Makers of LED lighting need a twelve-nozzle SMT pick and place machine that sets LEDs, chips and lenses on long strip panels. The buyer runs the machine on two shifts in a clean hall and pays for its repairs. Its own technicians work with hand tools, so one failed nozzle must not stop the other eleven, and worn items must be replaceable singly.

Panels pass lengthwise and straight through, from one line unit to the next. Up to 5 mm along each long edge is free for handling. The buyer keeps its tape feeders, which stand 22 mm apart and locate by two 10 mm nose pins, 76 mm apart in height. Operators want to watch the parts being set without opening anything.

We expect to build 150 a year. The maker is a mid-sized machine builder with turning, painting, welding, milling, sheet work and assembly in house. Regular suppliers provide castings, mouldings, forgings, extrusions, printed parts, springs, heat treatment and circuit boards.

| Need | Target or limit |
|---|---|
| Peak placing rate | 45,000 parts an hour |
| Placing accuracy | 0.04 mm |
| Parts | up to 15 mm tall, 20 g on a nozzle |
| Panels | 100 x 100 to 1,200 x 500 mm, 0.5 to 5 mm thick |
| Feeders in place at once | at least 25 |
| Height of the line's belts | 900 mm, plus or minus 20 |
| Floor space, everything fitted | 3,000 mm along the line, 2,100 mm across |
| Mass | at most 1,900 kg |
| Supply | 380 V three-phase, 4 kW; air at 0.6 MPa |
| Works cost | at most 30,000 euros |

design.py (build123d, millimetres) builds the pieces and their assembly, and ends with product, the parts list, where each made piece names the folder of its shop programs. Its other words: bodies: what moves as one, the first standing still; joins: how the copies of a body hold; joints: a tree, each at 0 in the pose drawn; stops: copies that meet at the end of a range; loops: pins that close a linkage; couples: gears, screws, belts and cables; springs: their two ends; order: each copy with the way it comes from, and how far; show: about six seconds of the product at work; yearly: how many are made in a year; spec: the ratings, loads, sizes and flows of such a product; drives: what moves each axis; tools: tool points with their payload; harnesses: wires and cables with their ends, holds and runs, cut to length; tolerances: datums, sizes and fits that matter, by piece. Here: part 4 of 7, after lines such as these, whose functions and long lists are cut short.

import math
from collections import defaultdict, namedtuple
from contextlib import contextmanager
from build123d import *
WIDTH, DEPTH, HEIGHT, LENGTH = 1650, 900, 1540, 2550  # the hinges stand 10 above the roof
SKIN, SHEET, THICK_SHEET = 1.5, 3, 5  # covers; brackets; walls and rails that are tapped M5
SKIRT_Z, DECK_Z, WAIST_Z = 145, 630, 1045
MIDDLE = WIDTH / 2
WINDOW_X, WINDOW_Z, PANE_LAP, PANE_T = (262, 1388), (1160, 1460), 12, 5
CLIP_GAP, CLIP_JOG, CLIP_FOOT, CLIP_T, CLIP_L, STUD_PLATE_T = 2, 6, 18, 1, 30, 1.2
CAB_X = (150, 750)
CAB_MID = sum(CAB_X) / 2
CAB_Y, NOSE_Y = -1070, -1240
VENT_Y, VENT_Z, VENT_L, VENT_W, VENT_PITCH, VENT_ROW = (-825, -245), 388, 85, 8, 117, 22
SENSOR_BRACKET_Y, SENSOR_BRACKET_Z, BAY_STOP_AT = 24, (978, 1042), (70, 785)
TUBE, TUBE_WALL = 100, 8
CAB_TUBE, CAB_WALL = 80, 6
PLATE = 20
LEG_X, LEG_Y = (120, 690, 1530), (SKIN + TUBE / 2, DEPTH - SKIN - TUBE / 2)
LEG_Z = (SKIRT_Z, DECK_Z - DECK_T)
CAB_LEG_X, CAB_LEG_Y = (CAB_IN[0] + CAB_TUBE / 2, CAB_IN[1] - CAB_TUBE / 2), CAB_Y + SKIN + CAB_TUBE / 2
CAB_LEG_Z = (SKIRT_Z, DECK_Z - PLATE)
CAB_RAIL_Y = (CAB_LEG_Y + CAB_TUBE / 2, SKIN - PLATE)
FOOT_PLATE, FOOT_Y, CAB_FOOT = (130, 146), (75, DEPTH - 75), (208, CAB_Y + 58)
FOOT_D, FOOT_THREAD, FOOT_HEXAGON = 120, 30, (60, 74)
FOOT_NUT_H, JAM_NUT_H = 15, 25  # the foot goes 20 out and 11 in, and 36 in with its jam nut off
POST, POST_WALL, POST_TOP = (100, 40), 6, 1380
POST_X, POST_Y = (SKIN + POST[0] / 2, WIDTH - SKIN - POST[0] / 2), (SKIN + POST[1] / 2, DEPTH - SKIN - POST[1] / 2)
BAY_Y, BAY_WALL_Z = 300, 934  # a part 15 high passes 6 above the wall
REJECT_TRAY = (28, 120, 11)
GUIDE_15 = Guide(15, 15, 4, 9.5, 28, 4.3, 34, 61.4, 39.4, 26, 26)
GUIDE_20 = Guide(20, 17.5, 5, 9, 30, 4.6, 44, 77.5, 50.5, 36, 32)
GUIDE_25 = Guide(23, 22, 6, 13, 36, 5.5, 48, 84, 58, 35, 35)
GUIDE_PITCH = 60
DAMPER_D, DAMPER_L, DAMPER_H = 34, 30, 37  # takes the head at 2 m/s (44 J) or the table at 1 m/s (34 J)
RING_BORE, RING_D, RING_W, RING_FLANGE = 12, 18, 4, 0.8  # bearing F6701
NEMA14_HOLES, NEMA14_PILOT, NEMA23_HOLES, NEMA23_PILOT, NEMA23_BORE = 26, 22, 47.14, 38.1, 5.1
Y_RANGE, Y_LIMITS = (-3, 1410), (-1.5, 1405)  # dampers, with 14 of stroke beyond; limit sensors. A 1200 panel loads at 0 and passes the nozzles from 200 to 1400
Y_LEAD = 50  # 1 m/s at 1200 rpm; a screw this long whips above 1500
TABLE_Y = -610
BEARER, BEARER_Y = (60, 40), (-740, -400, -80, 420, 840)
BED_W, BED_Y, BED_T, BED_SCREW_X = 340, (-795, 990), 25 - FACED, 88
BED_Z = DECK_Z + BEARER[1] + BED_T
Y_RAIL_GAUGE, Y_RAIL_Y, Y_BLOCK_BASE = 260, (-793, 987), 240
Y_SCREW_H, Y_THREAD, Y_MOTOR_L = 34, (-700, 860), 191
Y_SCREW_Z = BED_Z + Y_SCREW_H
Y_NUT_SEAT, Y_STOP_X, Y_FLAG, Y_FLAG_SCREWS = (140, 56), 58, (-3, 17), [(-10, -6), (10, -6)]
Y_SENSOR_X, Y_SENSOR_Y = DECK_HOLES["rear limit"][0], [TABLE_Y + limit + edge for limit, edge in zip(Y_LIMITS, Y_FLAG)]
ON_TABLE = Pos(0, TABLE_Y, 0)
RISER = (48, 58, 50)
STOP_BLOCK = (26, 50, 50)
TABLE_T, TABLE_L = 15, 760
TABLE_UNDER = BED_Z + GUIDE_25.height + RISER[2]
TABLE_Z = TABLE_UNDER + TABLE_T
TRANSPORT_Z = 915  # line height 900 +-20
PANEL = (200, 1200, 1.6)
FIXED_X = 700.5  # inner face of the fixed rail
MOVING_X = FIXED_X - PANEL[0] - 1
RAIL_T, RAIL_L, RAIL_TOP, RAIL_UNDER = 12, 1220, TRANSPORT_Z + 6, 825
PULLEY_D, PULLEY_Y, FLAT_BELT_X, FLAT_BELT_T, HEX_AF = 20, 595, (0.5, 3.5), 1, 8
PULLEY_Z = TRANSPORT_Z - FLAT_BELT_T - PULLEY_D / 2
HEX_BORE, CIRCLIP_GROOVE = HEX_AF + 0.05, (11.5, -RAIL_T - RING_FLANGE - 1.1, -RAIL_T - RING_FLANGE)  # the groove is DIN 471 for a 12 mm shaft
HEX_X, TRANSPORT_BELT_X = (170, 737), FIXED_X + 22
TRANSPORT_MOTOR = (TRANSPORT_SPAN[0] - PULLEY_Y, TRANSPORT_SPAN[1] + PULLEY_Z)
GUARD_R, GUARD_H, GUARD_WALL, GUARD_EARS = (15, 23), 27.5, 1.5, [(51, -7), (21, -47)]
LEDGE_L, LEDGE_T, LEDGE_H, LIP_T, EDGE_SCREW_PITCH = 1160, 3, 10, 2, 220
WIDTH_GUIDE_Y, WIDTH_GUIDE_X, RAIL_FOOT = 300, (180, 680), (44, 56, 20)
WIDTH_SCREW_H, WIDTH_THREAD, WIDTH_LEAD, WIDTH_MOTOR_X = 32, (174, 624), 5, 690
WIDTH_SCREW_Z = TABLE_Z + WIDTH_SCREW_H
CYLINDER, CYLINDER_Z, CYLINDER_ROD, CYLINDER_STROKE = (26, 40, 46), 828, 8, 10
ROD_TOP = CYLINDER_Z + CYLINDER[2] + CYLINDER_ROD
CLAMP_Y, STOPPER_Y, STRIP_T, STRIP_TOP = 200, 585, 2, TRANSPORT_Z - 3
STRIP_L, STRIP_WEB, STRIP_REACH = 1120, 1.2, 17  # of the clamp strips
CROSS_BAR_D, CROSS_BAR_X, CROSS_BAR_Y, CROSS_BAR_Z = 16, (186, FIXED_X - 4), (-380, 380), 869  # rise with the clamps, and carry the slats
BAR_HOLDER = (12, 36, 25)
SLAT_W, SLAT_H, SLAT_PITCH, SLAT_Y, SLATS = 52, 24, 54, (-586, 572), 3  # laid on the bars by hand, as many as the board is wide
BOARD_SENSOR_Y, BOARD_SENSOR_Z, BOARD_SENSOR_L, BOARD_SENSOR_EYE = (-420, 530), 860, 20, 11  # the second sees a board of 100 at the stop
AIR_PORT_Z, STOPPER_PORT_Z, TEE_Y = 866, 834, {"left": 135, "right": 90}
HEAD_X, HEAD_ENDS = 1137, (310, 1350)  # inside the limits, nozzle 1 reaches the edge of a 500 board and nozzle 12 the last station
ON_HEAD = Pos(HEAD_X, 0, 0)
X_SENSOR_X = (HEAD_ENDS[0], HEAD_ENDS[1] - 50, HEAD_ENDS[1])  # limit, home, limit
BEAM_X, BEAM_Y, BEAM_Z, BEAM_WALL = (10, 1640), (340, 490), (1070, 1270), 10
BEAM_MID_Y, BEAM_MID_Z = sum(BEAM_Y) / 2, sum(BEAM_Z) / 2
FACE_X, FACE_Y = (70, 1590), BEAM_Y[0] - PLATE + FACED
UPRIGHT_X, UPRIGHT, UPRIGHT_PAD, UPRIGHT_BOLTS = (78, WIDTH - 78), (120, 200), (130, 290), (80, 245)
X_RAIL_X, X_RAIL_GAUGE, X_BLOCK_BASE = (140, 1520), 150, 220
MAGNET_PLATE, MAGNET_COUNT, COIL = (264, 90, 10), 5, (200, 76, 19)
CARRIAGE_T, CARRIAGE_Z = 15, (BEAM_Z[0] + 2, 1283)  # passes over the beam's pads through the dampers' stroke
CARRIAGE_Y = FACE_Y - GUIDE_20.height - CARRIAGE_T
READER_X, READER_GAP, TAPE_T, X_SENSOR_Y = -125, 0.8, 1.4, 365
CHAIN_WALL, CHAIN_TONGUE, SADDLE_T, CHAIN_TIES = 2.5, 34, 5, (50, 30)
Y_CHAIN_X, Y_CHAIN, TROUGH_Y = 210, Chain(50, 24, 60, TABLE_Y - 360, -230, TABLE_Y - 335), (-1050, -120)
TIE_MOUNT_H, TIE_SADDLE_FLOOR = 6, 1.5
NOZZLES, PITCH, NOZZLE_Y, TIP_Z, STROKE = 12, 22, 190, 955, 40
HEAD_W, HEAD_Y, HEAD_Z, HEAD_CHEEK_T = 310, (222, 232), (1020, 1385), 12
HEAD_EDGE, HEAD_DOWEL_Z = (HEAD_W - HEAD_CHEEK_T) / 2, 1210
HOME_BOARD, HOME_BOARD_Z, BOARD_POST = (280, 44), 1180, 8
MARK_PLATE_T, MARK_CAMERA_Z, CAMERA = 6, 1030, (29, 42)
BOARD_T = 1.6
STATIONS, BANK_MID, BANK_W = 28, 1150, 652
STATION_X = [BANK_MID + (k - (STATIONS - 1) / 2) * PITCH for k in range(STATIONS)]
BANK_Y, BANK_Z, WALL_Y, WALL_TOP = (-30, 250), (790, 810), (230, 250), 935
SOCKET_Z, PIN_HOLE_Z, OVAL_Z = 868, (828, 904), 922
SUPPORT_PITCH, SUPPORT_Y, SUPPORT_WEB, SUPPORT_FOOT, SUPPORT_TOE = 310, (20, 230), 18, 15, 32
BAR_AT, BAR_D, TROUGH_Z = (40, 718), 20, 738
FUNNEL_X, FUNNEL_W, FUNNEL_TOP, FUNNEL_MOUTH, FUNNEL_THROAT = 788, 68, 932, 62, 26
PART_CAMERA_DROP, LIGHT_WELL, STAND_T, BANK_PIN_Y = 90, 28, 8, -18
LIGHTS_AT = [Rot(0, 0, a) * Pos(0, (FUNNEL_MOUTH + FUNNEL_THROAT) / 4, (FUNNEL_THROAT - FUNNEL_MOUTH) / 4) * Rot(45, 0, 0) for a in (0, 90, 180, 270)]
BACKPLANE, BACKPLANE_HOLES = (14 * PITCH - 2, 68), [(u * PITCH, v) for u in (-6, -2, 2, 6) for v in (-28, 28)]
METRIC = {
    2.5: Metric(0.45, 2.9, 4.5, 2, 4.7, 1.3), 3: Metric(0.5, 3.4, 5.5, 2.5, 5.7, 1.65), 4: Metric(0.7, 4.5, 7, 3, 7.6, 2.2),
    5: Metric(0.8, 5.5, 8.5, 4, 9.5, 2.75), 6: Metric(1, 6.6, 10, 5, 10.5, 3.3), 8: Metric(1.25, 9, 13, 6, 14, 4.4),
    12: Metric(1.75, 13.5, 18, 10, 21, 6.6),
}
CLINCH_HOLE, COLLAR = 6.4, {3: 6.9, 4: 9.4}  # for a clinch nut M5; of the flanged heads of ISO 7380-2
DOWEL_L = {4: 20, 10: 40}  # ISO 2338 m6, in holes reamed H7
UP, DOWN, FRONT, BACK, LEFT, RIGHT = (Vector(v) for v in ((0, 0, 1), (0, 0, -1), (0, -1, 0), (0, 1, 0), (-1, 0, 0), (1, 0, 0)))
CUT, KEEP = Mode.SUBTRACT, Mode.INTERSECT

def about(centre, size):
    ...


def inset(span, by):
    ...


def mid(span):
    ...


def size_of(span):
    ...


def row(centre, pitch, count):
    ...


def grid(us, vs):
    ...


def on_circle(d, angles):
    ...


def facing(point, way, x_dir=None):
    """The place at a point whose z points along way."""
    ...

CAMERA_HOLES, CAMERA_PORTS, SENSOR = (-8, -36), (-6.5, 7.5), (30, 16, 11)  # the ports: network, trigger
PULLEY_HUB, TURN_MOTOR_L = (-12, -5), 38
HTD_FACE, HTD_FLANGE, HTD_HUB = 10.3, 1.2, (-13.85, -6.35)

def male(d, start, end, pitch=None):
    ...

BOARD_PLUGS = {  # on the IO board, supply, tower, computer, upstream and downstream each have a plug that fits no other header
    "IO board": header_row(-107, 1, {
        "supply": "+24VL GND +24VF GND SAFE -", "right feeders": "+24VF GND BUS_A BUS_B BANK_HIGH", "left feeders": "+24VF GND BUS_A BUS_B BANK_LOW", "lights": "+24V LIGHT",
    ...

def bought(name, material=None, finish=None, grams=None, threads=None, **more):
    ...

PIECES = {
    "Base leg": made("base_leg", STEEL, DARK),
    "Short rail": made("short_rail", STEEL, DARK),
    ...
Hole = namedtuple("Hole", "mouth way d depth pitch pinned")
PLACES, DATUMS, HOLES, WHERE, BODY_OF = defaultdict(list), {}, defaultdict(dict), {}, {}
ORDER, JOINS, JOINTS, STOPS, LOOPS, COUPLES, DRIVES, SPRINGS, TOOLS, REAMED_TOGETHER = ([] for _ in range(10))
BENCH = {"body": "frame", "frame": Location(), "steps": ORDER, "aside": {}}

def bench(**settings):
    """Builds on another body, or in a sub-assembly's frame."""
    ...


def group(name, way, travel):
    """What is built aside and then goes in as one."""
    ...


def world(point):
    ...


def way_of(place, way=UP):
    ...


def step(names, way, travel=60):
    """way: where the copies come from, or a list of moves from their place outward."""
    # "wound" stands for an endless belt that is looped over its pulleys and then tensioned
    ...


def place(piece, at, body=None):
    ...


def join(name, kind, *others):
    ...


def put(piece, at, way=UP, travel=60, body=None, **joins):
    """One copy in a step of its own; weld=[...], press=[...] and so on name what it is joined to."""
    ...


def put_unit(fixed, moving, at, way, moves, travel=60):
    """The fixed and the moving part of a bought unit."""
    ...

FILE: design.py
def drill(name, mouth, way, d, depth, pitch=0, pinned=False):
    """Gives a copy's piece a hole that is open toward way; with a pitch it is tapped, and for a pin it is reamed."""
    piece, own = name.rpartition("-")[0], WHERE[name].inverse() * BENCH["frame"]
    hole = Hole((own * Pos(mouth)).position, way_of(own, way), d, depth, pitch, pinned)
    HOLES[piece][tuple(round(v, 2) + 0 for v in (*hole.mouth, *hole.way, d))] = hole


def screws(d, length, points, way, grip, through, into, head="Cap", sunk=0, approach=(), clear=None):
    """Screws from way, through copies grip thick in all, into points on the tapped face of one copy (or of one each)."""
    # On the head, the table and the pump, screws and set screws get a medium thread locker, which is listed as no join
    piece, size, names = f"{head} screw M{d}x{length}", METRIC[d], []
    if head == "Flange":
        PIECES.setdefault(piece, bought(f"flanged button head screw M{d} x {length}, 10.9", "steel", "blackened steel", threads=[male(d, 0, -length)]))
    PIECES.setdefault(piece, {"bought": f"{'ISO4762' if head == 'Cap' else 'ISO7380'} M{d}x{length}"})
    for k, point in enumerate(points):
        seat, tapped = Vector(point) + way * grip, into if isinstance(into, str) else into[k]
        for name in through:
            drill(name, seat, way, clear or size.clear, grip)
        if sunk:
            drill(through[0], seat + way * sunk, way, size.cap + 1, sunk)
        if not tapped.startswith("Clinch nut"):
            drill(tapped, point, way, d, length - grip + 0.5, size.pitch)
        names.append(place(piece, facing(seat, way), BODY_OF[tapped]))
    return step(names, [way * (length + 2), *approach] if approach else way, length + sunk + 2)


def cover_screws(points, way, cover, into, grip=SKIN):
    return screws(5, 10, points, way, grip, [cover], into, "Button")


def stud(piece, points, way, into, x_dir=None):
    """Bought pieces that screw in by a thread of their own."""
    thread = PIECES[piece]["threads"][0]
    length = abs(thread["to"][2] - thread["from"][2])
    for point in points:
        drill(into, point, way, thread["d"], length + 0.5, thread["pitch"])
    return step([place(piece, facing(point, way, x_dir), BODY_OF[into]) for point in points], way, length + 3)


def clinch_nuts(points, way, sheet, thick=SKIN):
    names = step([place("Clinch nut", facing(point, way), BODY_OF[sheet]) for point in points], way, 10)
    for name, point in zip(names, points):
        drill(sheet, point, way, CLINCH_HOLE, thick)
        join(name, "press", sheet)
    return names


def fit_on_sheet(sheet, way, *units):
    """Presses all clinch nuts into the back of a bare sheet, then screws on its units: (piece, place, points, foot, screw length, head)."""
    backs = [[Vector(point) - way * SHEET for point in unit[2]] for unit in units]
    nuts = [clinch_nuts(points, -way, sheet, SHEET) for points in backs]
    for (piece, at, _, foot, length, head), points, own in zip(units, backs, nuts):
        screws(5, length, points, way, foot + SHEET, [put(piece, at, way)], own, head)


def weld_pane_rails(piece, sheet, face, opening):
    """Two rails, spot-welded inside a sheet at both sides of an opening; the pane slides in under them and is bedded on silicone."""
    for turn in (0, 180):
        put(piece, face * Rot(0, 0, turn) * Pos(opening / 2 + PANE_LAP, 0, 0), way_of(face), 100, weld=[sheet])

def fit_hood_window(hood):
    """Bedded on silicone, and held by clips on weld screws, since it cannot slide in between the cheeks."""
    centre, reach = (MIDDLE, SKIN, mid(WINDOW_Z)), size_of(WINDOW_X) / 2 + PANE_LAP + CLIP_GAP + CLIP_JOG + CLIP_FOOT / 2
    clips = [facing(centre, BACK) * Rot(0, 0, turn) * Pos(reach, along, 0) for turn, along in grid((0, 180), about(0, 80))]
    for name in step([place("Pane stud", clip) for clip in clips], BACK, 15):
        join(name, "weld", hood)
    put("Window", centre, BACK, 100, glue=[hood])
    step([place("Pane clip", clip) for clip in clips], BACK, 18)
    step([place("Pane nut", clip * Pos(0, 0, STUD_PLATE_T + CLIP_T)) for clip in clips], BACK, 10)


def dowels(d, points, way, through, into):
    """Two screwed pieces are set true, then drilled and reamed together and pinned; points lie on the face between them."""
    length, pair = DOWEL_L[d], [name.rpartition("-")[0] for name in (through, into)]
    if pair not in REAMED_TOGETHER:
        REAMED_TOGETHER.append(pair)
    for point in points:
        drill(through, Vector(point) + way * length, way, d, length, pinned=True)
        drill(into, point, way, d, length / 2 + 3, pinned=True)
    for pin in step([place(f"Dowel {d}x{length}", facing(Vector(point) - way * length / 2, way), BODY_OF[into]) for point in points], way, length + 8):
        join(pin, "press", through, into)


def set_screw(hub, at, tip, outside):
    """In a hub about at, from its +x; the tip bears at radius tip."""
    way = way_of(at, RIGHT)
    drill(hub, at.position + way * outside, way, 3, outside - tip + 1, METRIC[3].pitch)
    return put("Set screw", facing(at.position + way * (tip + 4), way), way, 8, BODY_OF[hub])


def spots(at, points, z=0):
    return [(at * Pos(x, y, z)).position for x, y in points]


def square(pitch, other=None):
    return grid(about(0, pitch), about(0, other or pitch))


def joint(name, kind, on, moves, at, axis, span=None, **more):
    JOINTS.append({"name": name, "type": kind, "on": on, "moves": moves, "at": world(at), "axis": axis, **({"range": span} if span else {}), **more})


def stops(name, *ends):
    STOPS.extend({"joint": name, "at": at, "between": [a, b]} for at, a, b in ends)


def drive(name, by, rated, peak, speed):
    DRIVES.append({"joint": name, "by": by, "rated": rated, "peak": peak, "speed": speed, "brake": False})


def couple(follows, leads, between, **how):
    COUPLES.append({"follows": follows, "drive": leads, "between": between, **how})


def fit_guide(rail, runner, guide, length, at, seat, offsets, moves):
    """A rail screwed down in every hole; its blocks then run on from the end."""
    way, along = way_of(at), way_of(at, RIGHT)
    name = put(rail, at, way)
    holes = [(u, 0) for u in row(0, GUIDE_PITCH, int((length - 20) // GUIDE_PITCH) + 1)]
    screws(guide.screw, {4: 16, 5: 20, 6: 25}[guide.screw], spots(at, holes), way, guide.grip, [name], seat, sunk=guide.high - guide.grip)
    return [put(runner, at * Pos(u, 0, 0), along, length / 2 - u + guide.block_l, moves) for u in offsets]


def board_holes(size):
    return square(size[0] - 10, size[1] - 10)


def fit_board(piece, size, at, carrier, post="Board post", high=BOARD_POST):
    """A board on four posts; at lies on the carrier's face."""
    way = way_of(at)
    posts = stud(post, spots(at, board_holes(size)), way, carrier)
    board = put(piece, at * Pos(0, 0, high), way, 20)
    screws(3, 6, spots(at, board_holes(size), high), way, BOARD_T, [board], posts)
    return board


def fit_switch(piece, point, way, thick=SKIN):
    name = put(piece, facing(point, way), way, 45)
    put("Switch nut", facing(Vector(point) - way * thick, -way), -way, 42)
    return name


def motor_with_pulley(name, motor, shaft, pulley, at, reach, flat, hub=PULLEY_HUB):
    """The pulley is locked on the shaft's flat, reach from the flange, before the motor goes in."""
    way = way_of(at)
    with group(name + " motor", -way, 40):
        case, core = put_unit(motor, shaft, at, UP, name)
        wheel = put(pulley, at * Pos(0, 0, reach), way, 30, name)
        set_screw(wheel, at * Pos(0, 0, reach + mid(hub)), flat, 8)
    joint(name, "hinge", BENCH["body"], name, at.position, way)
    return case, core, wheel


def fit_bearing(face, way, housing, turns, travel=8):
    """One of the two flanged bearings in a bore through a plate; gives its inner ring."""
    # The journal is pressed into the first while a tube through the open bore backs the inner ring.
    # The second goes on under a sleeve that bears on both rings, with the plate and the journal's head on the anvil.
    outer, inner = put_unit("Bearing outer ring", "Bearing inner ring", facing(Vector(face) + way * RING_FLANGE, -way), way, turns, travel)
    join(outer, "press", housing)
    return inner


# ================================================================ The harness board
Cable = namedtuple("Cable", "kind d")
MAINS_CABLE, POWER_CABLE, MOTOR_CABLE = Cable("5x2.5 cable", 10.6), Cable("3x1.5 robot cable", 7.1), Cable("4x1 screened robot cable", 7.5)
ENCODER_CABLE, DC_CABLE, NETWORK_CABLE = Cable("8x0.14 screened robot cable", 5.5), Cable("2x0.75 robot cable", 5.6), Cable("Cat6 robot cable", 5.5)
HYBRID_CABLE, VALVE_CABLE, STEPPER_CABLE = Cable("8x0.25 screened cable", 6), Cable("4x0.08 cable", 2.8), Cable("8x0.08 cable", 4.1)
USB_CABLE, VIDEO_CABLE = Cable("USB cable", 4), Cable("HDMI cable", 5)
ISOLATOR_CABLE, TABLE_CABLE, LINE_CABLE = Cable("4x2.5 cable", 9.6), Cable("3x0.75 robot cable", 5.7), Cable("4x0.14 cable", 3.9)
CONTROL_CABLE = {2: Cable("2x0.34 cable", 4.2), 3: Cable("3x0.14 cable", 3.5), 4: Cable("4x0.34 cable", 5), 5: Cable("5x0.34 cable", 5.5)}
BUS_CABLE = {3: Cable("3x0.14 screened cable", 4.2), 5: Cable("5x0.34 screened cable", 6.1)}
HOSE = {4: Cable("blue PU hose 4x2.5", 4), 6: Cable("blue PU hose 6x4", 6), 8: Cable("blue PU hose 8x5", 8)}
SOCKET_SIZES = {"RJ45": (12, 7, 3), "USB-A": (13, 5.5, 12), "HDMI": (15, 5.5, 9), "D-sub 9": (17, 8.4, 6), "M17 4": (17, 2), "M12 8": (12, 2), "M8 3": (8, 2), "Nano-Fit 2x4": (11.4, 7, 6),
                **{f"pluggable 3.81 {n}": (3.8 * n + 1.2, 6, 6) for n in (2, 3)}, **{f"pluggable 5.08 {n}": (5.1 * n + 0.4, 7.5, 8) for n in (3, 4)},
                **{f"JST PH {n}": (2 * n + 2.2, 4.8, 4.5) for n in (3, 5, 7, 8)},
                **{f"JST XH {n}": (2.5 * n + 2.6, 5.9, 6) for n in (3, 4)}}  # wide, high and deep, or diameter and depth
CORE_COLOURS = ("brown", "black", "grey", "white", "red", "pink", "violet", "green")
NET_COLOURS = {"PE": "green-yellow", **dict.fromkeys(("N", "N_IN", "NQ", "NF", "GND", "HEAD_GND"), "blue")}
HARNESSES, SOCKETS, LOOM = [], defaultdict(list), {}
SCREWED_LOOMS = ("X power", "X signals", "Table", "Y motor", "Pump", "Isolator")
UNDER_GUIDES = {"X chain tray-1": "Beam-1", "Y chain trough-1": "Cabinet deck-1"}  # a screw goes through the thin guide into what it lies on
FREE_LENGTHS = {  # of each harness's runs, in the order in which they are laid
    "Upstream": [175],
    "Downstream": [200],
    "Conveyor front": [245, 175, 74, 105, 75],
    "Conveyor rear": [200, 315, 140, 56, 75, 120, 155, 70, 75, 135, 75],
    "Air to the left rail": [330],
    "Air to clamp 1": [310],
    "Air to clamp 2": [39],
    "Air to the right rail": [205, 115],
    "Air to clamp 3": [275],
    "Air to clamp 4": [90],
    "Air to the stopper": [205, 155, 220, 105],
    "X power": [350, 295, 220, 220, 170, 295, 130, 320, 315, 440, 270, 435, 485, 415, 425, 490, 300, 425],
    "X signals": [345, 365, 220, 220, 235, 230, 275, 220, 265, 500, 505, 545, 305, 295, 340, 270, 455, 380, 465, 340, 350],
    "Drive bus": [245, 295, 340, 270, 270],
    "Bus link": [220],
    "Beam sensors": [355, 340, 270, 485, 295, 270, 270, 270, 270, 66, 420, 120, 430, 66, 430, 395, 460],
    "Table": [350, 230, 255, 92, 104, 285, 255, 46, 410, 320, 285, 430, 480, 385, 320, 210],
    "Y motor": [375, 340, 390, 385, 425, 340, 345, 380, 350],
    "Front limit": [525, 285, 310, 300, 195],
    "Rear limit": [255, 345],
    "Pump": [500, 550, 465],
    "Fans": [360, 385, 445, 380, 335, 360, 440, 450, 310],
    "Air inlet": [465],
    "Control supply": [130, 255, 210, 140, 155],
    "Bay fan": [120, 285, 240],
    "IO bus": [270],
    "Feeders": [350, 270, 245, 545, 245, 545],
    "Bay": [245, 195, 170, 145, 135, 455, 360, 330, 595, 295, 185, 515, 180, 120, 595, 585, 85],
    "Cabinet earth": [140],
    "Hood earth": [215],
    "Stop circuit": [325, 425, 218, 250, 232, 232, 265, 220, 435, 435],
    "Console": [295, 340, 280, 405, 223, 215, 425, 110, 470, 110, 420, 105, 460, 125, 460, 130, 530, 125, 535, 120],
    "Console tail": [110, 110, 105, 125, 130, 125, 120, 255, 170, 170, 190, 190, 135, 160, 200],
    "Mains": [94, 54, 240, 315],
    "Isolator": [295, 265, 330, 295],
    "Computer button": [415, 285, 285, 295, 670],
    "Front panel earth": [200],
    "Control door earth": [190],
    "Power door earth": [190],
    "Pump door earth": [190],
}


@contextmanager
def loom(name, lengths=()):
    """One harness, laid at this point of the order, right after its tie mounts are fixed."""
    LOOM.update(name=name, ends={}, holds={}, runs=[], wires=[], cables=[], mounts=[], lifts={}, lengths=iter(lengths or FREE_LENGTHS.get(name, ())))
    yield
    for mount, seat, way in LOOM["mounts"]:
        fix_tie_mount(mount, seat, way)
    for hold, way in LOOM["lifts"].items():
        ds = [c["d"] for c in LOOM["cables"] if hold in way_between(c["from"], c["to"])] or [4]
        LOOM["holds"][hold]["at"] += way * round((0.6 if len(ds) > 1 else 0.5) * math.hypot(*ds), 1)
    ways = [way_between(c["from"], c["to"]) for c in LOOM["cables"]] + [way_between(a.split(".")[0], b.split(".")[0]) for _, a, b, *_ in LOOM["wires"]]
    for entry in LOOM["runs"]:
        if not {"in", "chain"} & set(entry) and sum(entry["via"][0] in way and entry["via"][-1] in way for way in ways) > 1:
            entry["cover"] = "ties"
    HARNESSES.append({"after": BENCH["steps"][-1]["put"][0], **{key: LOOM[key] for key in ("name", "ends", "holds", "runs", "wires", "cables")}})


def way_between(start, goal, came_from=None):
    if start == goal:
        return [goal]
    for a, *_, b in (entry["via"] for entry in LOOM["runs"]):
        onward = b if a == start else a if b == start else came_from
        if onward != came_from and (rest := way_between(onward, goal, start)):
            return [start, *rest]
    return []


def named(kind, stem, entry):
    stem = stem.rpartition("-")[0].lower() or stem
    name = f"{stem} {1 + sum(other.startswith(stem) for other in LOOM[kind])}"
    LOOM[kind][name] = entry
    return name


def end(on, by, at, out, across=None, **more):
    return named("ends", on, {"on": on, "by": by, "at": world(at), "out": out, **({"row": across} if across else {}), **more})


def socket(on, at, out, size, across=None):
    SOCKETS[on.rpartition("-")[0]].append((on, facing(world(at), out, across), size))


def sockets(piece):
    """Opens a unit's sockets, terminals and hose ports."""
    own = [(WHERE[name].inverse() * at, size) for name, at, size in SOCKETS[piece]]
    for at, (*section, depth) in {tuple(round(v, 1) + 0 for v in at.position): (at, size) for at, size in own}.values():
        with Locations(at * Pos(0, 0, -depth / 2)):
            Box(*section, depth, mode=CUT) if len(section) == 2 else Cylinder(section[0] / 2, depth, mode=CUT)


def plug(on, by, at, out, across=RIGHT, **more):
    socket(on, at, out, SOCKET_SIZES[by], across)
    return end(on, by, at, out, across, keyed="printed sleeve", **more)


def ferrules(on, at, out, across, pins, pitch=7, levels=1):
    clamps = grid(row(0, pitch, math.ceil(pins / levels)), row(0, 9, levels))[:pins]
    mouths = {str(pin): Vector(at) + across * u + out.cross(across) * v for pin, (u, v) in enumerate(clamps, 1)}
    for mouth in mouths.values():
        socket(on, mouth, out, (3, 5))
    return end(on, "ferrule", at, out, across, pins={pin: world(mouth) for pin, mouth in mouths.items()})


def lead(on, at, out):
    return end(on, "lead", at, out)


def port(on, at, out, d):
    socket(on, at, out, (d, 3.5))
    return end(on, "fitting", at, out)


def header(board, name, **more):
    return named("ends", board, {"board": board, "ref": f"J{list(BOARD_PLUGS[board.rpartition('-')[0]]).index(name) + 1}", "keyed": "printed sleeve", **more})


def tie_to(seat, at, out, along):
    name = named("holds", "tie", {"tie": seat, "at": world(at), "along": along})
    LOOM["lifts"][name] = out
    return name


def tie(seat, at, out, along, approach=(), piece="Tie mount"):
    """A cable tie on a mount on the face of seat which looks along out. Mounts that move, or hold power cables or a chain's cables, are screwed."""
    screwed = "folder" in PIECES[seat.rpartition("-")[0]] and (BODY_OF[seat] != "frame" or LOOM["name"] in SCREWED_LOOMS)
    mount = place("Tie saddle" if screwed else piece, facing(at, out, along), BODY_OF[seat])
    LOOM["mounts"].append((mount, seat, approach or out))
    return tie_to(mount, Vector(at) + out * TIE_MOUNT_H, out, along)


def fix_tie_mount(mount, seat, way):
    step([mount], way, 10)
    if not mount.startswith("Tie saddle"):
        return join(mount, "glue", seat)
    out, under = way_of(WHERE[mount]), UNDER_GUIDES.get(seat)
    sheet = SKIN if under else 0
    with bench(frame=Location()):
        screws(3, 8 if under else 6, [WHERE[mount].position - out * sheet], out, TIE_SADDLE_FLOOR + sheet, [mount, seat] if under else [mount], under or seat, "Button",
               TIE_MOUNT_H - TIE_SADDLE_FLOOR, way if isinstance(way, list) else ())


def fork(at, along):
    return named("holds", "fork", {"at": world(at), "along": along})


def run(*stations, **how):
    """From end or hold to end or hold, by way of the points between them; gives the last."""
    via = [stations[0]]
    for station in stations[1:]:
        if isinstance(station, str):
            LOOM["runs"].append({"via": [via[0], 0 if how else next(LOOM["lengths"], 0), *via[1:], station], **how})
            via = [station]
        else:
            via.append(world(station))
    return stations[-1]


def dress(*stations):
    return run(*stations, dressed=True)


def through_chain(chain, fixed, moving):
    straight = chain.fixed + CHAIN_TIES[0] + chain.moving + CHAIN_TIES[1] - 2 * chain.bend
    LOOM["runs"].append({"via": [fixed, round(straight + math.pi * chain.radius), moving], "chain": True})


def colour(k, net):
    return NET_COLOURS.get(net, CORE_COLOURS[k])


def cable(kind, a, b, nets=(), amps=None):
    nets = nets.split() if isinstance(nets, str) else nets
    cores = [[net, str(k + 1), str(k + 1), colour(k, net), (amps or 0.1) * (net != "PE")] for k, net in enumerate(nets)]
    LOOM["cables"].append({**kind._asdict(), "from": a, "to": b, **({"cores": cores} if cores else {"amps": amps} if amps else {})})


def wires(size, a, b, nets, amps=0.1):
    nets = nets.split() if isinstance(nets, str) else nets
    LOOM["wires"] += [[net, f"{a}.{k + 1}", f"{b}.{k + 1}", f"{size} {colour(k, net)}", amps] for k, net in enumerate(nets)]


# ================================================================ Order of assembly
def fit_feet(plates):
    for plate in plates:
        x, y, _ = WHERE[plate].position
        drill(plate, (x, y, SKIRT_Z - PLATE), DOWN, FOOT_THREAD, PLATE, 2)
        with group("foot under " + plate, DOWN, 50):
            put("Levelling foot", (x, y, 0))
            put("Jam nut", (x, y, SKIRT_Z - PLATE - FOOT_NUT_H), UP, 90)
            put("Foot nut", (x, y, SKIRT_Z - PLATE), UP, 70)


def build_frame():
    """MIG-welded base and cabinet frames, bolted together. Gives the members that other things are screwed to."""
    member, levels = {}, inset(LEG_Z, TUBE / 2)
    with group("base frame", UP, 100):
        for i, x in enumerate(LEG_X):
            for j, y in enumerate(LEG_Y):
                before = [member["rail", i - 1, j, k] for k in (0, 1) if i] + [member["cross", i, k] for k in (0, 1) if j]
                leg = member["leg", i, j] = put("Base leg", Pos(x, y, mid(LEG_Z)) * Rot(0, 0, 180 * j), UP, 500, weld=before)
                member["foot", i, j] = put("Foot plate", (x, FOOT_Y[j], SKIRT_Z), DOWN, weld=[leg])
                for k, z in enumerate(levels):
                    if not j:
                        member["cross", i, k] = put("Cross rail", (x, mid(LEG_Y), z), BACK, weld=[leg])
                    if x < LEG_X[-1]:
                        member["rail", i, j, k] = put(("Short rail", "Long rail")[i], (mid(LEG_X[i:]), y, z), RIGHT, weld=[leg])
        deck = put("Deck", (MIDDLE, DEPTH / 2, DECK_Z), weld=[member["leg", i, j] for i, j in grid(range(3), range(2))])
        for i, j in grid(range(2), range(2)):
            member["post", i, j] = put("Corner post", Pos(POST_X[i], POST_Y[j], (DECK_Z + POST_TOP) / 2) * Rot(0, 0, 180 * j), weld=[deck])
        fit_feet([member["foot", i, j] for i, j in grid(range(3), range(2))])
    levels = inset(CAB_LEG_Z, CAB_TUBE / 2)
    with group("cabinet frame", FRONT, 100):
        legs = [put("Cabinet leg", (CAB_LEG_X[0], CAB_LEG_Y, mid(CAB_LEG_Z)))]
        for k, z in enumerate(levels):
            member["cabinet cross", k] = put("Cabinet cross rail", (CAB_MID, CAB_LEG_Y, z), RIGHT, weld=legs)
        legs.append(put("Cabinet leg", (CAB_LEG_X[1], CAB_LEG_Y, mid(CAB_LEG_Z)), RIGHT, weld=[member["cabinet cross", k] for k in (0, 1)]))
        feet = [put("Foot plate", Pos(x, CAB_FOOT[1], SKIRT_Z) * Rot(0, 0, 90), DOWN, weld=[leg]) for x, leg in zip((CAB_FOOT[0], 2 * CAB_MID - CAB_FOOT[0]), legs)]
        for i, k in grid(range(2), range(2)):
            member["cabinet rail", i, k] = put("Cabinet rail", (CAB_LEG_X[i], mid(CAB_RAIL_Y), levels[k]), BACK, weld=[legs[i]])
        plates = [put("Joint plate", (CAB_MID, SKIN, z), BACK, weld=[member["cabinet rail", i, k] for i in (0, 1)]) for k, z in enumerate(levels)]
        put("Cabinet deck", (CAB_MID, CAB_Y / 2, DECK_Z), weld=[member["cabinet rail", i, 1] for i in (0, 1)])
        fit_feet(feet)
    for k, z in enumerate(levels):
        screws(8, 30, [(x, SKIN, z) for x in row(CAB_MID, 110, 4)], FRONT, PLATE, [plates[k]], member["rail", 0, 0, k], approach=[UP * (VENT_Z - z), LEFT * 700])
    return member


def fit_stop_block(at, seat):
    """A block whose damper looks along its -y."""
    with group(f"end stop {len(PLACES['Stop block']) + 1}", way_of(at), 60):
        name = put("Stop block", at)
        damper = stud("End damper", spots(at, [(0, 0)], DAMPER_H), way_of(at, FRONT), name)[0]
    screws(8, 60, spots(at, [(0, 23), (0, 39)]), way_of(at), STOP_BLOCK[2], [name], seat)
    return damper


def build_y_axis():
    # Bearers and uprights are shimmed level on the welded decks; the shims are left out
    decks = ["Cabinet deck-1" if y < 0 else "Deck-1" for y in BEARER_Y]
    bearers = step([place("Bearer", (CAB_MID, y, DECK_Z + BEARER[1] / 2)) for y in BEARER_Y], UP)
    bed = put("Y bed", (CAB_MID, mid(BED_Y), BED_Z))
    for y, bearer, deck in zip(BEARER_Y, bearers, decks):
        screws(12, 80, [(x, y, DECK_Z) for x in about(CAB_MID, 2 * BED_SCREW_X)], UP, BED_Z - DECK_Z, [bed, bearer], deck)
    blocks = []
    for x in about(CAB_MID, Y_RAIL_GAUGE):
        at = Pos(x, mid(Y_RAIL_Y), BED_Z) * Rot(0, 0, 90)
        blocks += fit_guide("Y rail", "Y block", GUIDE_25, size_of(Y_RAIL_Y), at, bed, about(TABLE_Y - mid(Y_RAIL_Y), Y_BLOCK_BASE), "table")

    def on_screw(y, way=BACK):
        return facing((CAB_MID, y, Y_SCREW_Z), way, UP.cross(way))

    seat = on_screw(TABLE_Y - Y_NUT_SEAT[1] / 2)
    with group("Y ball screw", UP, 100):
        screw, nut = step([place("Y screw", on_screw(Y_THREAD[0]), "y screw"), place("Y nut", seat, "table")], UP)
        housing = put("Nut housing", (CAB_MID, TABLE_Y, Y_SCREW_Z), BACK, size_of(Y_THREAD), "table")
        screws(6, 25, spots(seat, on_circle(60, (30, 150, 210, 330))), FRONT, 12, [nut], housing)
        side = CAB_MID - Y_NUT_SEAT[0] / 2
        put("Y flag", (side, TABLE_Y, Y_SCREW_Z), LEFT, body="table")
        screws(3, 8, [(side, TABLE_Y + y, Y_SCREW_Z + z) for y, z in Y_FLAG_SCREWS], LEFT, STRIP_T, [], housing, "Flange")
        fixed, race = put_unit("Y fixed housing", "Y fixed bearing", on_screw(Y_THREAD[0]), FRONT, "y screw", 90)
        floating, other = put_unit("Y floating housing", "Y floating bearing", on_screw(Y_THREAD[1], FRONT), BACK, "y screw")
        join(screw, "press", race, other)  # close fits, held by the units' own lock nut and circlip
    for name, ys in ((fixed, (Y_THREAD[0] - 8, Y_THREAD[0] - 27)), (floating, (Y_THREAD[1] + 10,))):
        screws(8, 45, [(x, y, BED_Z) for x, y in grid(about(CAB_MID, 70), ys)], UP, Y_SCREW_H, [name], bed)
    hub = put("Y coupling", on_screw(Y_THREAD[0] - 54, FRONT), FRONT, body="y screw", clamp=[screw])
    plate = put("Y motor plate", (CAB_MID, BED_Y[0], Y_SCREW_Z), FRONT)
    screws(8, 35, [(CAB_MID + u, BED_Y[0], BED_Z - BED_T / 2) for u in (-68, -50, 50, 68)], FRONT, PLATE, [plate], bed)
    flange = on_screw(BED_Y[0] - PLATE)
    motor = put_unit("Y motor", "Y rotor", flange, FRONT, "y screw")
    join(hub, "clamp", motor[1])
    screws(6, 20, spots(flange, on_circle(90, (45, 135, 225, 315))), FRONT, 8, motor[:1], plate)
    reach = Y_NUT_SEAT[1] / 2 + DAMPER_L
    ends = [Pos(CAB_MID + Y_STOP_X, TABLE_Y + end + side * reach, BED_Z) * Rot(0, 0, 90 - 90 * side) for end, side in zip(Y_RANGE, (-1, 1))]
    stops("y", *[(end, housing, fit_stop_block(at, bed)) for end, at in zip(Y_RANGE, ends)])
    for y in Y_SENSOR_Y:
        fit_sensor("Limit sensor", Pos(Y_SENSOR_X, y, BED_Z) * Rot(0, 0, 90), bed)
    joint("y", "slide", "frame", "table", (CAB_MID, TABLE_Y, Y_SCREW_Z), BACK, Y_RANGE)
    joint("y screw", "hinge", "frame", "y screw", (CAB_MID, Y_THREAD[0], Y_SCREW_Z), BACK)
    couple("y screw", "y", [screw, nut], ratio=-360 / Y_LEAD, unit=True)
    drive("y", motor, 450, 1100, 1000)  # 4 and 10 N m at 90 per cent: 7 and 17 m/s2 with screw and rotor; the load is 13 times the rotor's inertia
    return blocks, housing


def fit_sensor(piece, at, seat):
    screws(3, 16, spots(at, [(-9, 0), (9, 0)]), UP, 8, [put(piece, at)], seat, sunk=3)


def fit_cylinder(rail, face, side, y, moves):
    """On a conveyor rail's inner face, which looks along side."""
    case, rod = put_unit("Air cylinder", "Piston rod", Pos(face + side.X * CYLINDER[0] / 2, y, CYLINDER_Z) * Rot(0, 0, 180 * (y < 0)), side, moves, 30)
    screws(5, 35, [(face, v, CYLINDER_Z + 22) for v in about(y, 29)], side, CYLINDER[0], [case], rail)
    return case, rod


def dress_rail(rail, face, side, name):
    """Belt, ledge, clamp and lip of one conveyor rail; gives its driven pulley, idler and belt."""
    turn, on, back = Rot(0, 0, 90 - 90 * side.X), BENCH["body"], face - side.X * RAIL_T
    front = facing((face, -PULLEY_Y, PULLEY_Z), side)
    near = fit_bearing(front.position, side, rail, name + " pulley")
    pulley = put("Belt pulley", front, side, 20, name + " pulley")
    far = fit_bearing((back, -PULLEY_Y, PULLEY_Z), -side, rail, name + " pulley")
    join(pulley, "press", near, far)
    put("Circlip", front * Pos(0, 0, CIRCLIP_GROOVE[2] - 1), -side, 10, name + " pulley")
    axle, idler = put_unit("Belt idler axle", "Belt idler", facing((face, PULLEY_Y, PULLEY_Z), side), side, name + " idler", 20)
    screws(5, 16, [(face, PULLEY_Y, PULLEY_Z)], side, 6.5, [axle], rail)
    stations, top = row(0, EDGE_SCREW_PITCH, 6), TRANSPORT_Z - FLAT_BELT_T
    ledge = put("Belt ledge", Pos(face, 0, top) * turn, side, 20)
    screws(3, 12, [(face, y, top - LEDGE_H / 2) for y in row(0, EDGE_SCREW_PITCH, 5)], -side, RAIL_T - LEDGE_T, [rail], ledge, sunk=LEDGE_T)
    band = put("Board belt", facing((face + side.X * mid(FLAT_BELT_X), 0, PULLEY_Z), RIGHT), "wound")
    cylinders = [fit_cylinder(rail, face, side, y, name + " clamp") for y in about(0, 2 * CLAMP_Y)]
    tee = put("Air tee", Pos(face, TEE_Y[name], AIR_PORT_Z) * turn, side, 20)
    screws(3, 12, [(face, TEE_Y[name], AIR_PORT_Z - drop) for drop in (11, 19)], side, 5, [tee], rail)
    rod_x, holder_x = face + side.X * CYLINDER[0] / 2, face + side.X * (STRIP_REACH - BAR_HOLDER[0] / 2)
    with bench(body=name + " clamp"), group(name + " clamp strip", side, 30):
        strip = put("Clamp strip", Pos(face, 0, ROD_TOP) * turn)
        for y in CROSS_BAR_Y:
            screws(4, 12, [(holder_x, v, ROD_TOP) for v in about(y, 26)], UP, STRIP_WEB, [strip], put("Bar holder", Pos(holder_x, y, ROD_TOP) * Rot(0, 0, 180), DOWN, 20))
    screws(4, 8, [(rod_x, y, ROD_TOP) for y in about(0, 2 * CLAMP_Y)], UP, STRIP_WEB, [strip], [rod for _, rod in cylinders])
    lip = put("Rail lip", Pos(face, 0, RAIL_TOP) * turn)
    screws(3, 8, [((face + back) / 2, y, RAIL_TOP) for y in stations], UP, LIP_T, [lip], rail, "Button")
    joint(name + " idler", "hinge", on, name + " idler", (face, PULLEY_Y, PULLEY_Z), LEFT)
    joint(name + " clamp", "slide", on, name + " clamp", (rod_x, 0, ROD_TOP), UP, (0, RAIL_TOP - STRIP_TOP))
    stops(name + " clamp", (0, *cylinders[0]), (RAIL_TOP - STRIP_TOP, strip, lip))
    drive(name + " clamp", cylinders[0], 340, 370, 50)
    return pulley, idler, band


def fit_board_support():
    """Two bars go through the moving rail: they slide in the left clamp's holders and are screwed into the right clamp's."""
    x = FIXED_X - STRIP_REACH + BAR_HOLDER[0] / 2
    for n, y in enumerate(CROSS_BAR_Y, 3):
        bar, top = put("Cross bar", (mid(CROSS_BAR_X), y, CROSS_BAR_Z), LEFT, 230, "right clamp"), CROSS_BAR_Z + CROSS_BAR_D / 2
        screws(4, 14, [(x, y, top)], UP, ROD_TOP + STRIP_WEB - top, ["Clamp strip-2", f"Bar holder-{n}"], bar)
        drill(f"Bar holder-{n}", (x, y, ROD_TOP), UP, METRIC[4].clear, ROD_TOP - CROSS_BAR_Z)
    LOOPS.append({"between": ["right clamp", "left clamp"], "type": "slot", "at": world((MOVING_X, 0, CROSS_BAR_Z)), "axis": BACK, "along": LEFT})


def build_conveyor():
    """Built on the table plate, away from the machine."""
    plate = put("Table plate", (CAB_MID, 0, TABLE_Z))
    foot_x, blocks = MOVING_X + RAIL_FOOT[0] / 2, []
    for y in about(0, 2 * WIDTH_GUIDE_Y):
        blocks += fit_guide("Width rail", "Width block", GUIDE_15, size_of(WIDTH_GUIDE_X), Pos(mid(WIDTH_GUIDE_X), y, TABLE_Z), plate, [foot_x - mid(WIDTH_GUIDE_X)], "left rail")
    feet = step([place("Rail foot", (foot_x, y, TABLE_Z + GUIDE_15.height), "left rail") for y in about(0, 2 * WIDTH_GUIDE_Y)], UP)
    for y, foot, runner in zip(about(0, 2 * WIDTH_GUIDE_Y), feet, blocks):
        screws(4, 25, spots(Pos(foot_x, y, TABLE_Z + GUIDE_15.height), square(GUIDE_15.along)), UP, RAIL_FOOT[2], [foot], runner)
    fit_table_units(plate)

    def on_screw(x, way=LEFT):
        return facing((x, 0, WIDTH_SCREW_Z), way, UP.cross(way))

    with group("left conveyor rail", UP, 150):
        with bench(body="left rail"):
            moving = put("Moving rail", (MOVING_X, 0, RAIL_TOP))
            left = dress_rail(moving, MOVING_X, RIGHT, "left")
            seat = on_screw(MOVING_X - RAIL_T, RIGHT)
            screw, nut = step([place("Width screw", on_screw(WIDTH_THREAD[1]), "width screw"), place("Width nut", seat)], LEFT, 250)
            screws(4, 16, spots(seat, on_circle(38, (45, 135, 225, 315))), LEFT, 5.5, [nut], moving, sunk=4.5)
        fixed, race = put_unit("Width fixed housing", "Width fixed bearing", on_screw(WIDTH_THREAD[1]), RIGHT, "width screw")
        floating, other = put_unit("Width floating housing", "Width floating bearing", on_screw(WIDTH_THREAD[0], RIGHT), LEFT, "width screw")
        join(screw, "press", race, other)  # close fits, held by the units' own lock nut and circlip
    for name, x in ((fixed, WIDTH_THREAD[1] + 11), (floating, WIDTH_THREAD[0] - 7)):
        screws(5, 40, [(x, y, TABLE_Z) for y in about(0, 51)], UP, WIDTH_SCREW_H, [name], plate)
    for y, foot in zip(about(0, 2 * WIDTH_GUIDE_Y), feet):
        screws(5, 20, [(MOVING_X, v, TABLE_Z + GUIDE_15.height + 11) for v in row(y, 21.5, 3)], LEFT, RAIL_T, [moving], foot)
    hub = put("Width coupling", on_screw(WIDTH_THREAD[1] + 33, RIGHT), RIGHT, body="width screw", clamp=[screw])
    bracket = put("Width motor plate", (WIDTH_MOTOR_X, 0, WIDTH_SCREW_Z), RIGHT)
    screws(4, 25, [(WIDTH_MOTOR_X - 5, y, TABLE_Z) for y in about(0, 64)], DOWN, TABLE_T, [plate], bracket)
    motor = put_unit("Conveyor motor", "Conveyor rotor", on_screw(WIDTH_MOTOR_X), RIGHT, "width screw")
    join(hub, "clamp", motor[1])
    screws(4, 12, spots(on_screw(WIDTH_MOTOR_X), square(NEMA23_HOLES)), RIGHT, 5, motor[:1], bracket, clear=NEMA23_BORE)
    span = (MOVING_X + 20 - WIDTH_THREAD[1], MOVING_X - RAIL_T - 10 - WIDTH_THREAD[0])  # the nut meets the bearing units: boards of 96 to 503
    joint("width", "slide", "table", "left rail", (MOVING_X, 0, WIDTH_SCREW_Z), LEFT, span)
    joint("width screw", "hinge", "table", "width screw", (WIDTH_THREAD[1], 0, WIDTH_SCREW_Z), LEFT)
    couple("width screw", "width", [screw, nut], ratio=-360 / WIDTH_LEAD, unit=True)
    stops("width", (span[0], nut, fixed), (span[1], nut, floating))
    drive("width", motor, 700, 1100, 20)

    with group("right conveyor rail", RIGHT, 120):
        rail = put("Fixed rail", (FIXED_X, 0, RAIL_TOP))
        right = dress_rail(rail, FIXED_X, LEFT, "right")
        stopper = fit_cylinder(rail, FIXED_X, LEFT, STOPPER_Y, "stopper")
        top = (FIXED_X - CYLINDER[0] / 2, STOPPER_Y, ROD_TOP)
        screws(4, 10, [top], UP, STRIP_T, [put("Stop finger", top, LEFT, 30, "stopper")], stopper[1])
        for y in BOARD_SENSOR_Y:
            sensor = put("Board sensor", Pos(FIXED_X, y, BOARD_SENSOR_Z) * Rot(0, 0, 180), LEFT, 20)
            screws(3, 25, [(FIXED_X, v, BOARD_SENSOR_Z + 7) for v in about(y, 13)], LEFT, BOARD_SENSOR_L, [sensor], rail)
        flange = facing((FIXED_X, *TRANSPORT_MOTOR), RIGHT)
        case, core, wheel = motor_with_pulley("transport rotor", "Conveyor motor", "Conveyor rotor", "Transport pulley", flange, TRANSPORT_BELT_X - FIXED_X, 3.5, HTD_HUB)
        screws(4, 12, spots(flange, square(NEMA23_HOLES)), LEFT, 5, [case], rail, clear=NEMA23_BORE)
    screws(6, 25, [(FIXED_X, y, TABLE_UNDER + TABLE_T / 2) for y in row(0, 135, 6)], RIGHT, RAIL_T, [rail], plate)
    fit_board_support()
    axis = (FIXED_X, -PULLEY_Y, PULLEY_Z)
    put("Hexagon shaft", facing((mid(HEX_X), *axis[1:]), RIGHT), RIGHT, size_of(HEX_X), "right pulley")
    set_screw(right[0], facing((FIXED_X - 10, *axis[1:]), LEFT, UP), HEX_AF / 2, 8)
    at = facing((TRANSPORT_BELT_X, *axis[1:]), LEFT, UP)
    driven = put("Shaft pulley", at, RIGHT, 30, "right pulley")
    set_screw(driven, at * Pos(0, 0, mid(HTD_HUB)), HEX_AF / 2, 8)
    band = put("Transport belt", facing(at.position, RIGHT), "wound")
    outside = facing((FIXED_X + RAIL_T, *axis[1:]), RIGHT)
    screws(4, 10, spots(outside, GUARD_EARS), RIGHT, 3, [put("Belt guard", outside, RIGHT)], rail, "Button")
    joint("transport", "hinge", "table", "right pulley", axis, LEFT)
    joint("left pulley", "slide", "right pulley", "left pulley", (MOVING_X, *axis[1:]), LEFT, span)
    LOOPS.append({"between": ["left pulley", "left rail"], "at": world((MOVING_X, *axis[1:])), "axis": LEFT})
    couple("transport rotor", "transport", [wheel, driven], belt=band)
    for name, (pulley, idler, flat_belt) in (("left", left), ("right", right)):
        couple(name + " idler", "transport", [idler, pulley], belt=flat_belt)
    drive("transport", [case, core], 0.6, 1, 1400)
    joint("stopper", "slide", "table", "stopper", top, UP, (0, CYLINDER_STROKE))
    stops("stopper", (0, *stopper), (CYLINDER_STROKE, *stopper))
    drive("stopper", stopper, 170, 185, 50)
    return plate


def build_table(blocks, housing):
    with bench(body="table", frame=ON_TABLE):
        corners = [Pos(x, y, BED_Z + GUIDE_25.height) for x, y in grid(about(CAB_MID, Y_RAIL_GAUGE), about(0, Y_BLOCK_BASE))]
        risers = step([place("Riser", at) for at in corners], UP)
        with group("conveyor", UP, 300):
            plate = build_conveyor()
        screws(4, 12, [(x, Y_CHAIN.moving - TABLE_Y, TABLE_UNDER) for x in about(Y_CHAIN_X, 30)], UP, TABLE_T - 7, [plate], "Y chain bracket-1", sunk=7)
        for at, riser, runner in zip(corners, risers, blocks):
            screws(6, 65, spots(at, square(GUIDE_25.along)), UP, RISER[2] + TABLE_T - 7, [plate, riser], runner, sunk=7)
        screws(6, 20, spots(Pos(CAB_MID, 0, TABLE_UNDER), square(124, 40)), UP, TABLE_T - 7, [plate], housing, sunk=7, approach=[UP * 7, RIGHT * 40])
        wire_conveyor()
        centre = ((FIXED_X + MOVING_X) / 2, 0, TRANSPORT_Z)
        for n, x in enumerate(row(centre[0], SLAT_PITCH, SLATS), 1):
            put("Support slat", (x, 0, STRIP_TOP), body=f"slat {n}")
            joint(f"slat {n}", "slide", "right clamp", f"slat {n}", (x, 0, STRIP_TOP), UP, (0, 30), loose=True, after={"panel": PANEL[1] + 30})
        put("LED panel", centre, FRONT, PANEL[1] + 30, "panel")
        joint("panel", "slide", "table", "panel", centre, FRONT, (0, PANEL[1] + 30), loose=True)


def build_bay_wall():
    with group("bay side wall", [RIGHT * 3, FRONT * 320], 0):
        wall = put("Bay side wall", (CAB_X[1], 0, DECK_Z))
        bracket = put("Sensor bracket", (CAB_X[1] + SHEET, SENSOR_BRACKET_Y, SENSOR_BRACKET_Z[0]), RIGHT)
        screws(3, 6, [(CAB_X[1] + SHEET, SENSOR_BRACKET_Y + 28, z) for z in inset(SENSOR_BRACKET_Z, 12)], RIGHT, STRIP_T, [bracket], wall, "Button")
        at = facing((CAB_X[1] + 80, SENSOR_BRACKET_Y + STRIP_T, SENSOR_BRACKET_Z[1] - 25), FRONT)
        screws(3, 8, spots(at, [(-11, 0), (11, 0)]), FRONT, STRIP_T, [bracket], put("Feeder sensor", at.position, BACK), "Button")
        at = facing((CAB_X[1] + SHEET, *BAY_STOP_AT), RIGHT, UP)
        screws(3, 6, spots(at, [(-23, 0), (23, 0)]), RIGHT, 3, [put("Bay stop button", at, RIGHT)], wall, "Button")
        rejects = put("Reject tray", (CAB_X[1], NOZZLE_Y, BAY_WALL_Z), LEFT)
        screws(3, 6, [(CAB_X[1], y, BAY_WALL_Z - REJECT_TRAY[2] / 2) for y in about(NOZZLE_Y, REJECT_TRAY[1] + 18)], LEFT, 3, [rejects], wall, "Button")
    screws(6, 16, [(CAB_X[1] + 21, y, DECK_Z) for y in (110, BAY_Y - 20)], UP, SHEET, [wall], "Deck-1")

def build_bank():
    xs = row(BANK_MID, SUPPORT_PITCH, 3)
    with group("bank supports", UP, 200):
        supports = [None, put("Middle support", (xs[1], mid(SUPPORT_Y), DECK_Z)), None]
        bar = put("Bank bar", (BANK_MID, *BAR_AT), LEFT, SUPPORT_PITCH + 20)
        for k, way in ((0, LEFT), (2, RIGHT)):
            supports[k] = put("End support", Pos(xs[k], mid(SUPPORT_Y), DECK_Z) * Rot(0, 0, 90 * k), way)
            screws(8, 35, [(xs[k] - way.X * SUPPORT_WEB / 2, *BAR_AT)], way, SUPPORT_WEB, [supports[k]], bar)
    for x, name, sides in zip(xs, supports, ((1,), (-1, 1), (-1,))):
        screws(8, 25, [(x + 27 * side, y, DECK_Z) for side, y in grid(sides, inset(SUPPORT_Y, 55))], UP, SUPPORT_FOOT, [name], "Deck-1")
    with group("feeder bank", [UP * 10, FRONT * 350], 0):
        base = put("Bank base", (BANK_MID, mid(BANK_Y), BANK_Z[1]))
        for pin in step([place("Station pin", (x, BANK_PIN_Y, BANK_Z[1] - 10)) for x in STATION_X], UP):
            join(pin, "press", base)
        wall = put("Bank wall", (BANK_MID, WALL_Y[0], BANK_Z[1]))
        screws(6, 30, [(x, mid(WALL_Y), BANK_Z[1]) for x in row(BANK_MID, 6 * PITCH, 5)], DOWN, size_of(BANK_Z), [base], wall)
        for x in about(BANK_MID, STATIONS * PITCH / 2):
            at = facing((x, WALL_Y[1], SOCKET_Z), FRONT)
            posts = stud("Board post", spots(at, BACKPLANE_HOLES), BACK, wall)
            screws(3, 6, spots(at, BACKPLANE_HOLES, -BOARD_POST), BACK, BOARD_T, [put("Backplane", at * Pos(0, 0, -BOARD_POST - BOARD_T), BACK)], posts)
    for x, name in zip(xs, supports):
        screws(6, 25, [(x, y, BANK_Z[0]) for y in inset(SUPPORT_Y, 40)], UP, 10, [base], name, sunk=size_of(BANK_Z) - 10)
    trough = put("Trough", (BANK_MID, BANK_Y[0], BANK_Z[1]), FRONT, 80)
    cover_screws([(x, BANK_Y[0], BANK_Z[0] + 6) for x in about(BANK_MID, 26 * PITCH)], FRONT, trough, base)
    clamp = put("Trough clamp", (BANK_MID, BANK_Y[0] - SKIN, BANK_Z[1] - 8), FRONT)
    screws(4, 16, [(x, BANK_Y[0], BANK_Z[0] + 5) for x in about(BANK_MID, 30)], FRONT, 10 + SKIN, [clamp, trough], base)

    at, back = Pos(FUNNEL_X, NOZZLE_Y, FUNNEL_TOP), NOZZLE_Y + FUNNEL_W / 2
    with group("part camera", UP, 320):
        funnel = put("Camera funnel", at)
        for light in LIGHTS_AT:
            put("Light board", at * light, UP, 30, glue=[funnel])
        camera = put("Camera", at * Pos(0, 0, -PART_CAMERA_DROP), FRONT)
        screws(3, 16, [(at * Pos(0, CAMERA[0] / 2, z - PART_CAMERA_DROP)).position for z in CAMERA_HOLES], BACK, 12, [funnel], camera, sunk=7.5)
        points = [(FUNNEL_X + 20, back, FUNNEL_TOP - drop) for drop in (50, 120)]
        inserts = [put("Heat-set insert", facing(point, BACK), BACK, 10, press=[funnel]) for point in points]
        for point in points:
            drill(funnel, point, BACK, 5.6, 9)
        stand = put("Camera stand", (FUNNEL_X, back, DECK_Z), BACK)
        screws(4, 14, points, BACK, STAND_T, [stand], inserts)
    screws(6, 16, [(FUNNEL_X + 15, back + v, DECK_Z) for v in (32, 54)], UP, STAND_T, [stand], "Deck-1")


def fit_magnet_plate(x, face):
    name = put("Magnet plate", (x, FACE_Y, BEAM_MID_Z), FRONT)
    screws(5, 12, spots(facing((x, FACE_Y, BEAM_MID_Z), FRONT), square(MAGNET_PLATE[0] / 2, MAGNET_PLATE[1] - 13)), FRONT, 4, [name], face)
    return name


def build_x_axis():
    caps, blocks, top = [], [], BEAM_Z[0] - PLATE
    for k, x in enumerate(UPRIGHT_X):
        with group(f"upright {k + 1}", UP, 100):
            pad = put("Upright pad", (x, BEAM_MID_Y, DECK_Z))
            column = put("Upright", (x, BEAM_MID_Y, (DECK_Z + top) / 2), weld=[pad])
            caps.append(put("Upright cap", (x, BEAM_MID_Y, top - PLATE), weld=[column]))
        screws(12, 40, spots(Pos(x, BEAM_MID_Y, DECK_Z), square(*UPRIGHT_BOLTS)), UP, PLATE, [pad], "Deck-1")
        dowels(10, [(x, y, DECK_Z) for y in about(BEAM_MID_Y, UPRIGHT_BOLTS[1])], UP, pad, "Deck-1")
    with group("beam", UP, 300):
        beam = put("Beam", (MIDDLE, BEAM_MID_Y, BEAM_MID_Z))
        face = put("Beam face", (mid(FACE_X), FACE_Y, BEAM_MID_Z), FRONT, weld=[beam])
        pads = [put("Upright pad", (x, BEAM_MID_Y, top), DOWN, weld=[beam]) for x in UPRIGHT_X]
        for z in about(BEAM_MID_Z, X_RAIL_GAUGE):
            at = facing((mid(X_RAIL_X), FACE_Y, z), FRONT)
            blocks += fit_guide("X rail", "X block", GUIDE_20, size_of(X_RAIL_X), at, face, about(HEAD_X - mid(X_RAIL_X), X_BLOCK_BASE), "head")
    for x, pad, cap in zip(UPRIGHT_X, pads, caps):
        screws(12, 40, spots(Pos(x, BEAM_MID_Y, top), square(*UPRIGHT_BOLTS)), UP, PLATE, [pad], cap)
        dowels(10, [(x, y, top) for y in about(BEAM_MID_Y, UPRIGHT_BOLTS[1])], UP, pad, cap)  # once the beam is clocked square to the Y rails
    stations = row(mid(X_RAIL_X), MAGNET_PLATE[0], MAGNET_COUNT)
    for x in stations[:3]:
        fit_magnet_plate(x, face)
    put("Scale tape", (mid(HEAD_ENDS) + READER_X, FACE_Y + 8, BEAM_Z[1]), UP, 10, glue=[face])
    for x in X_SENSOR_X:
        fit_sensor("Beam sensor", Pos(x, X_SENSOR_Y, BEAM_Z[1]), beam)
    back = CARRIAGE_Y + CARRIAGE_T
    with bench(body="head", frame=ON_HEAD):
        with group("carriage", FRONT, 100):
            plate = put("Carriage plate", (0, CARRIAGE_Y, BEAM_MID_Z))
            cheeks = step([place("Head cheek", (x, CARRIAGE_Y, BEAM_MID_Z)) for x in (-HEAD_EDGE, HEAD_EDGE)], FRONT)
            for x, cheek in zip((-HEAD_EDGE, HEAD_EDGE), cheeks):
                screws(5, 25, [(x, CARRIAGE_Y, z) for z in row(BEAM_MID_Z, 48, 3)], BACK, CARRIAGE_T, [plate], cheek)
                dowels(4, [(x, CARRIAGE_Y, z) for z in about(BEAM_MID_Z, 48)], BACK, plate, cheek)
            coil = put("X coil", (0, back, BEAM_MID_Z), BACK)
            screws(5, 25, [(x, back, z) for x, z in grid(row(0, 70, 3), about(BEAM_MID_Z, 40))], FRONT, CARRIAGE_T, [plate], coil)
            reader = put("Scale reader", (READER_X, back, BEAM_Z[1] + TAPE_T + READER_GAP), BACK)
            screws(3, 20, [(x, back, BEAM_Z[1] + 7) for x in about(READER_X, 24)], FRONT, CARRIAGE_T, [plate], reader)
            flag = put("Sensor flag", (0, CARRIAGE_Y, CARRIAGE_Z[1]))
            screws(3, 8, [(x, CARRIAGE_Y + CARRIAGE_T / 2, CARRIAGE_Z[1]) for x in about(0, 18)], UP, SKIN, [flag], plate, "Button")
        for runner, (z, x) in zip(blocks, grid(about(BEAM_MID_Z, X_RAIL_GAUGE), about(0, X_BLOCK_BASE))):
            screws(5, 20, spots(facing((x, back, z), FRONT), square(GUIDE_20.along, GUIDE_20.across)), FRONT, CARRIAGE_T, [plate], runner)
    # The magnets pull the coil with 1.8 kN: the carriage goes on over the bare stretch, and is run over the first plates while the last two go on
    with bench(aside={name: RIGHT * (stations[1] - HEAD_X) for name in BODY_OF if BODY_OF[name] == "head"}):
        magnets = [fit_magnet_plate(x, face) for x in stations[3:]]
    span, reach = [end - HEAD_X for end in HEAD_ENDS], HEAD_W / 2 + DAMPER_L
    ends = [facing((x + side * reach, FACE_Y, BEAM_MID_Z), FRONT, DOWN * side) for x, side in zip(HEAD_ENDS, (-1, 1))]
    stops("x", *[(end, plate, fit_stop_block(at, face)) for end, at in zip(span, ends)])
    joint("x", "slide", "frame", "head", (HEAD_X, back, BEAM_MID_Z), RIGHT, span)
    drive("x", [magnets[0], coil], 200, 600, 2000)
    return cheeks
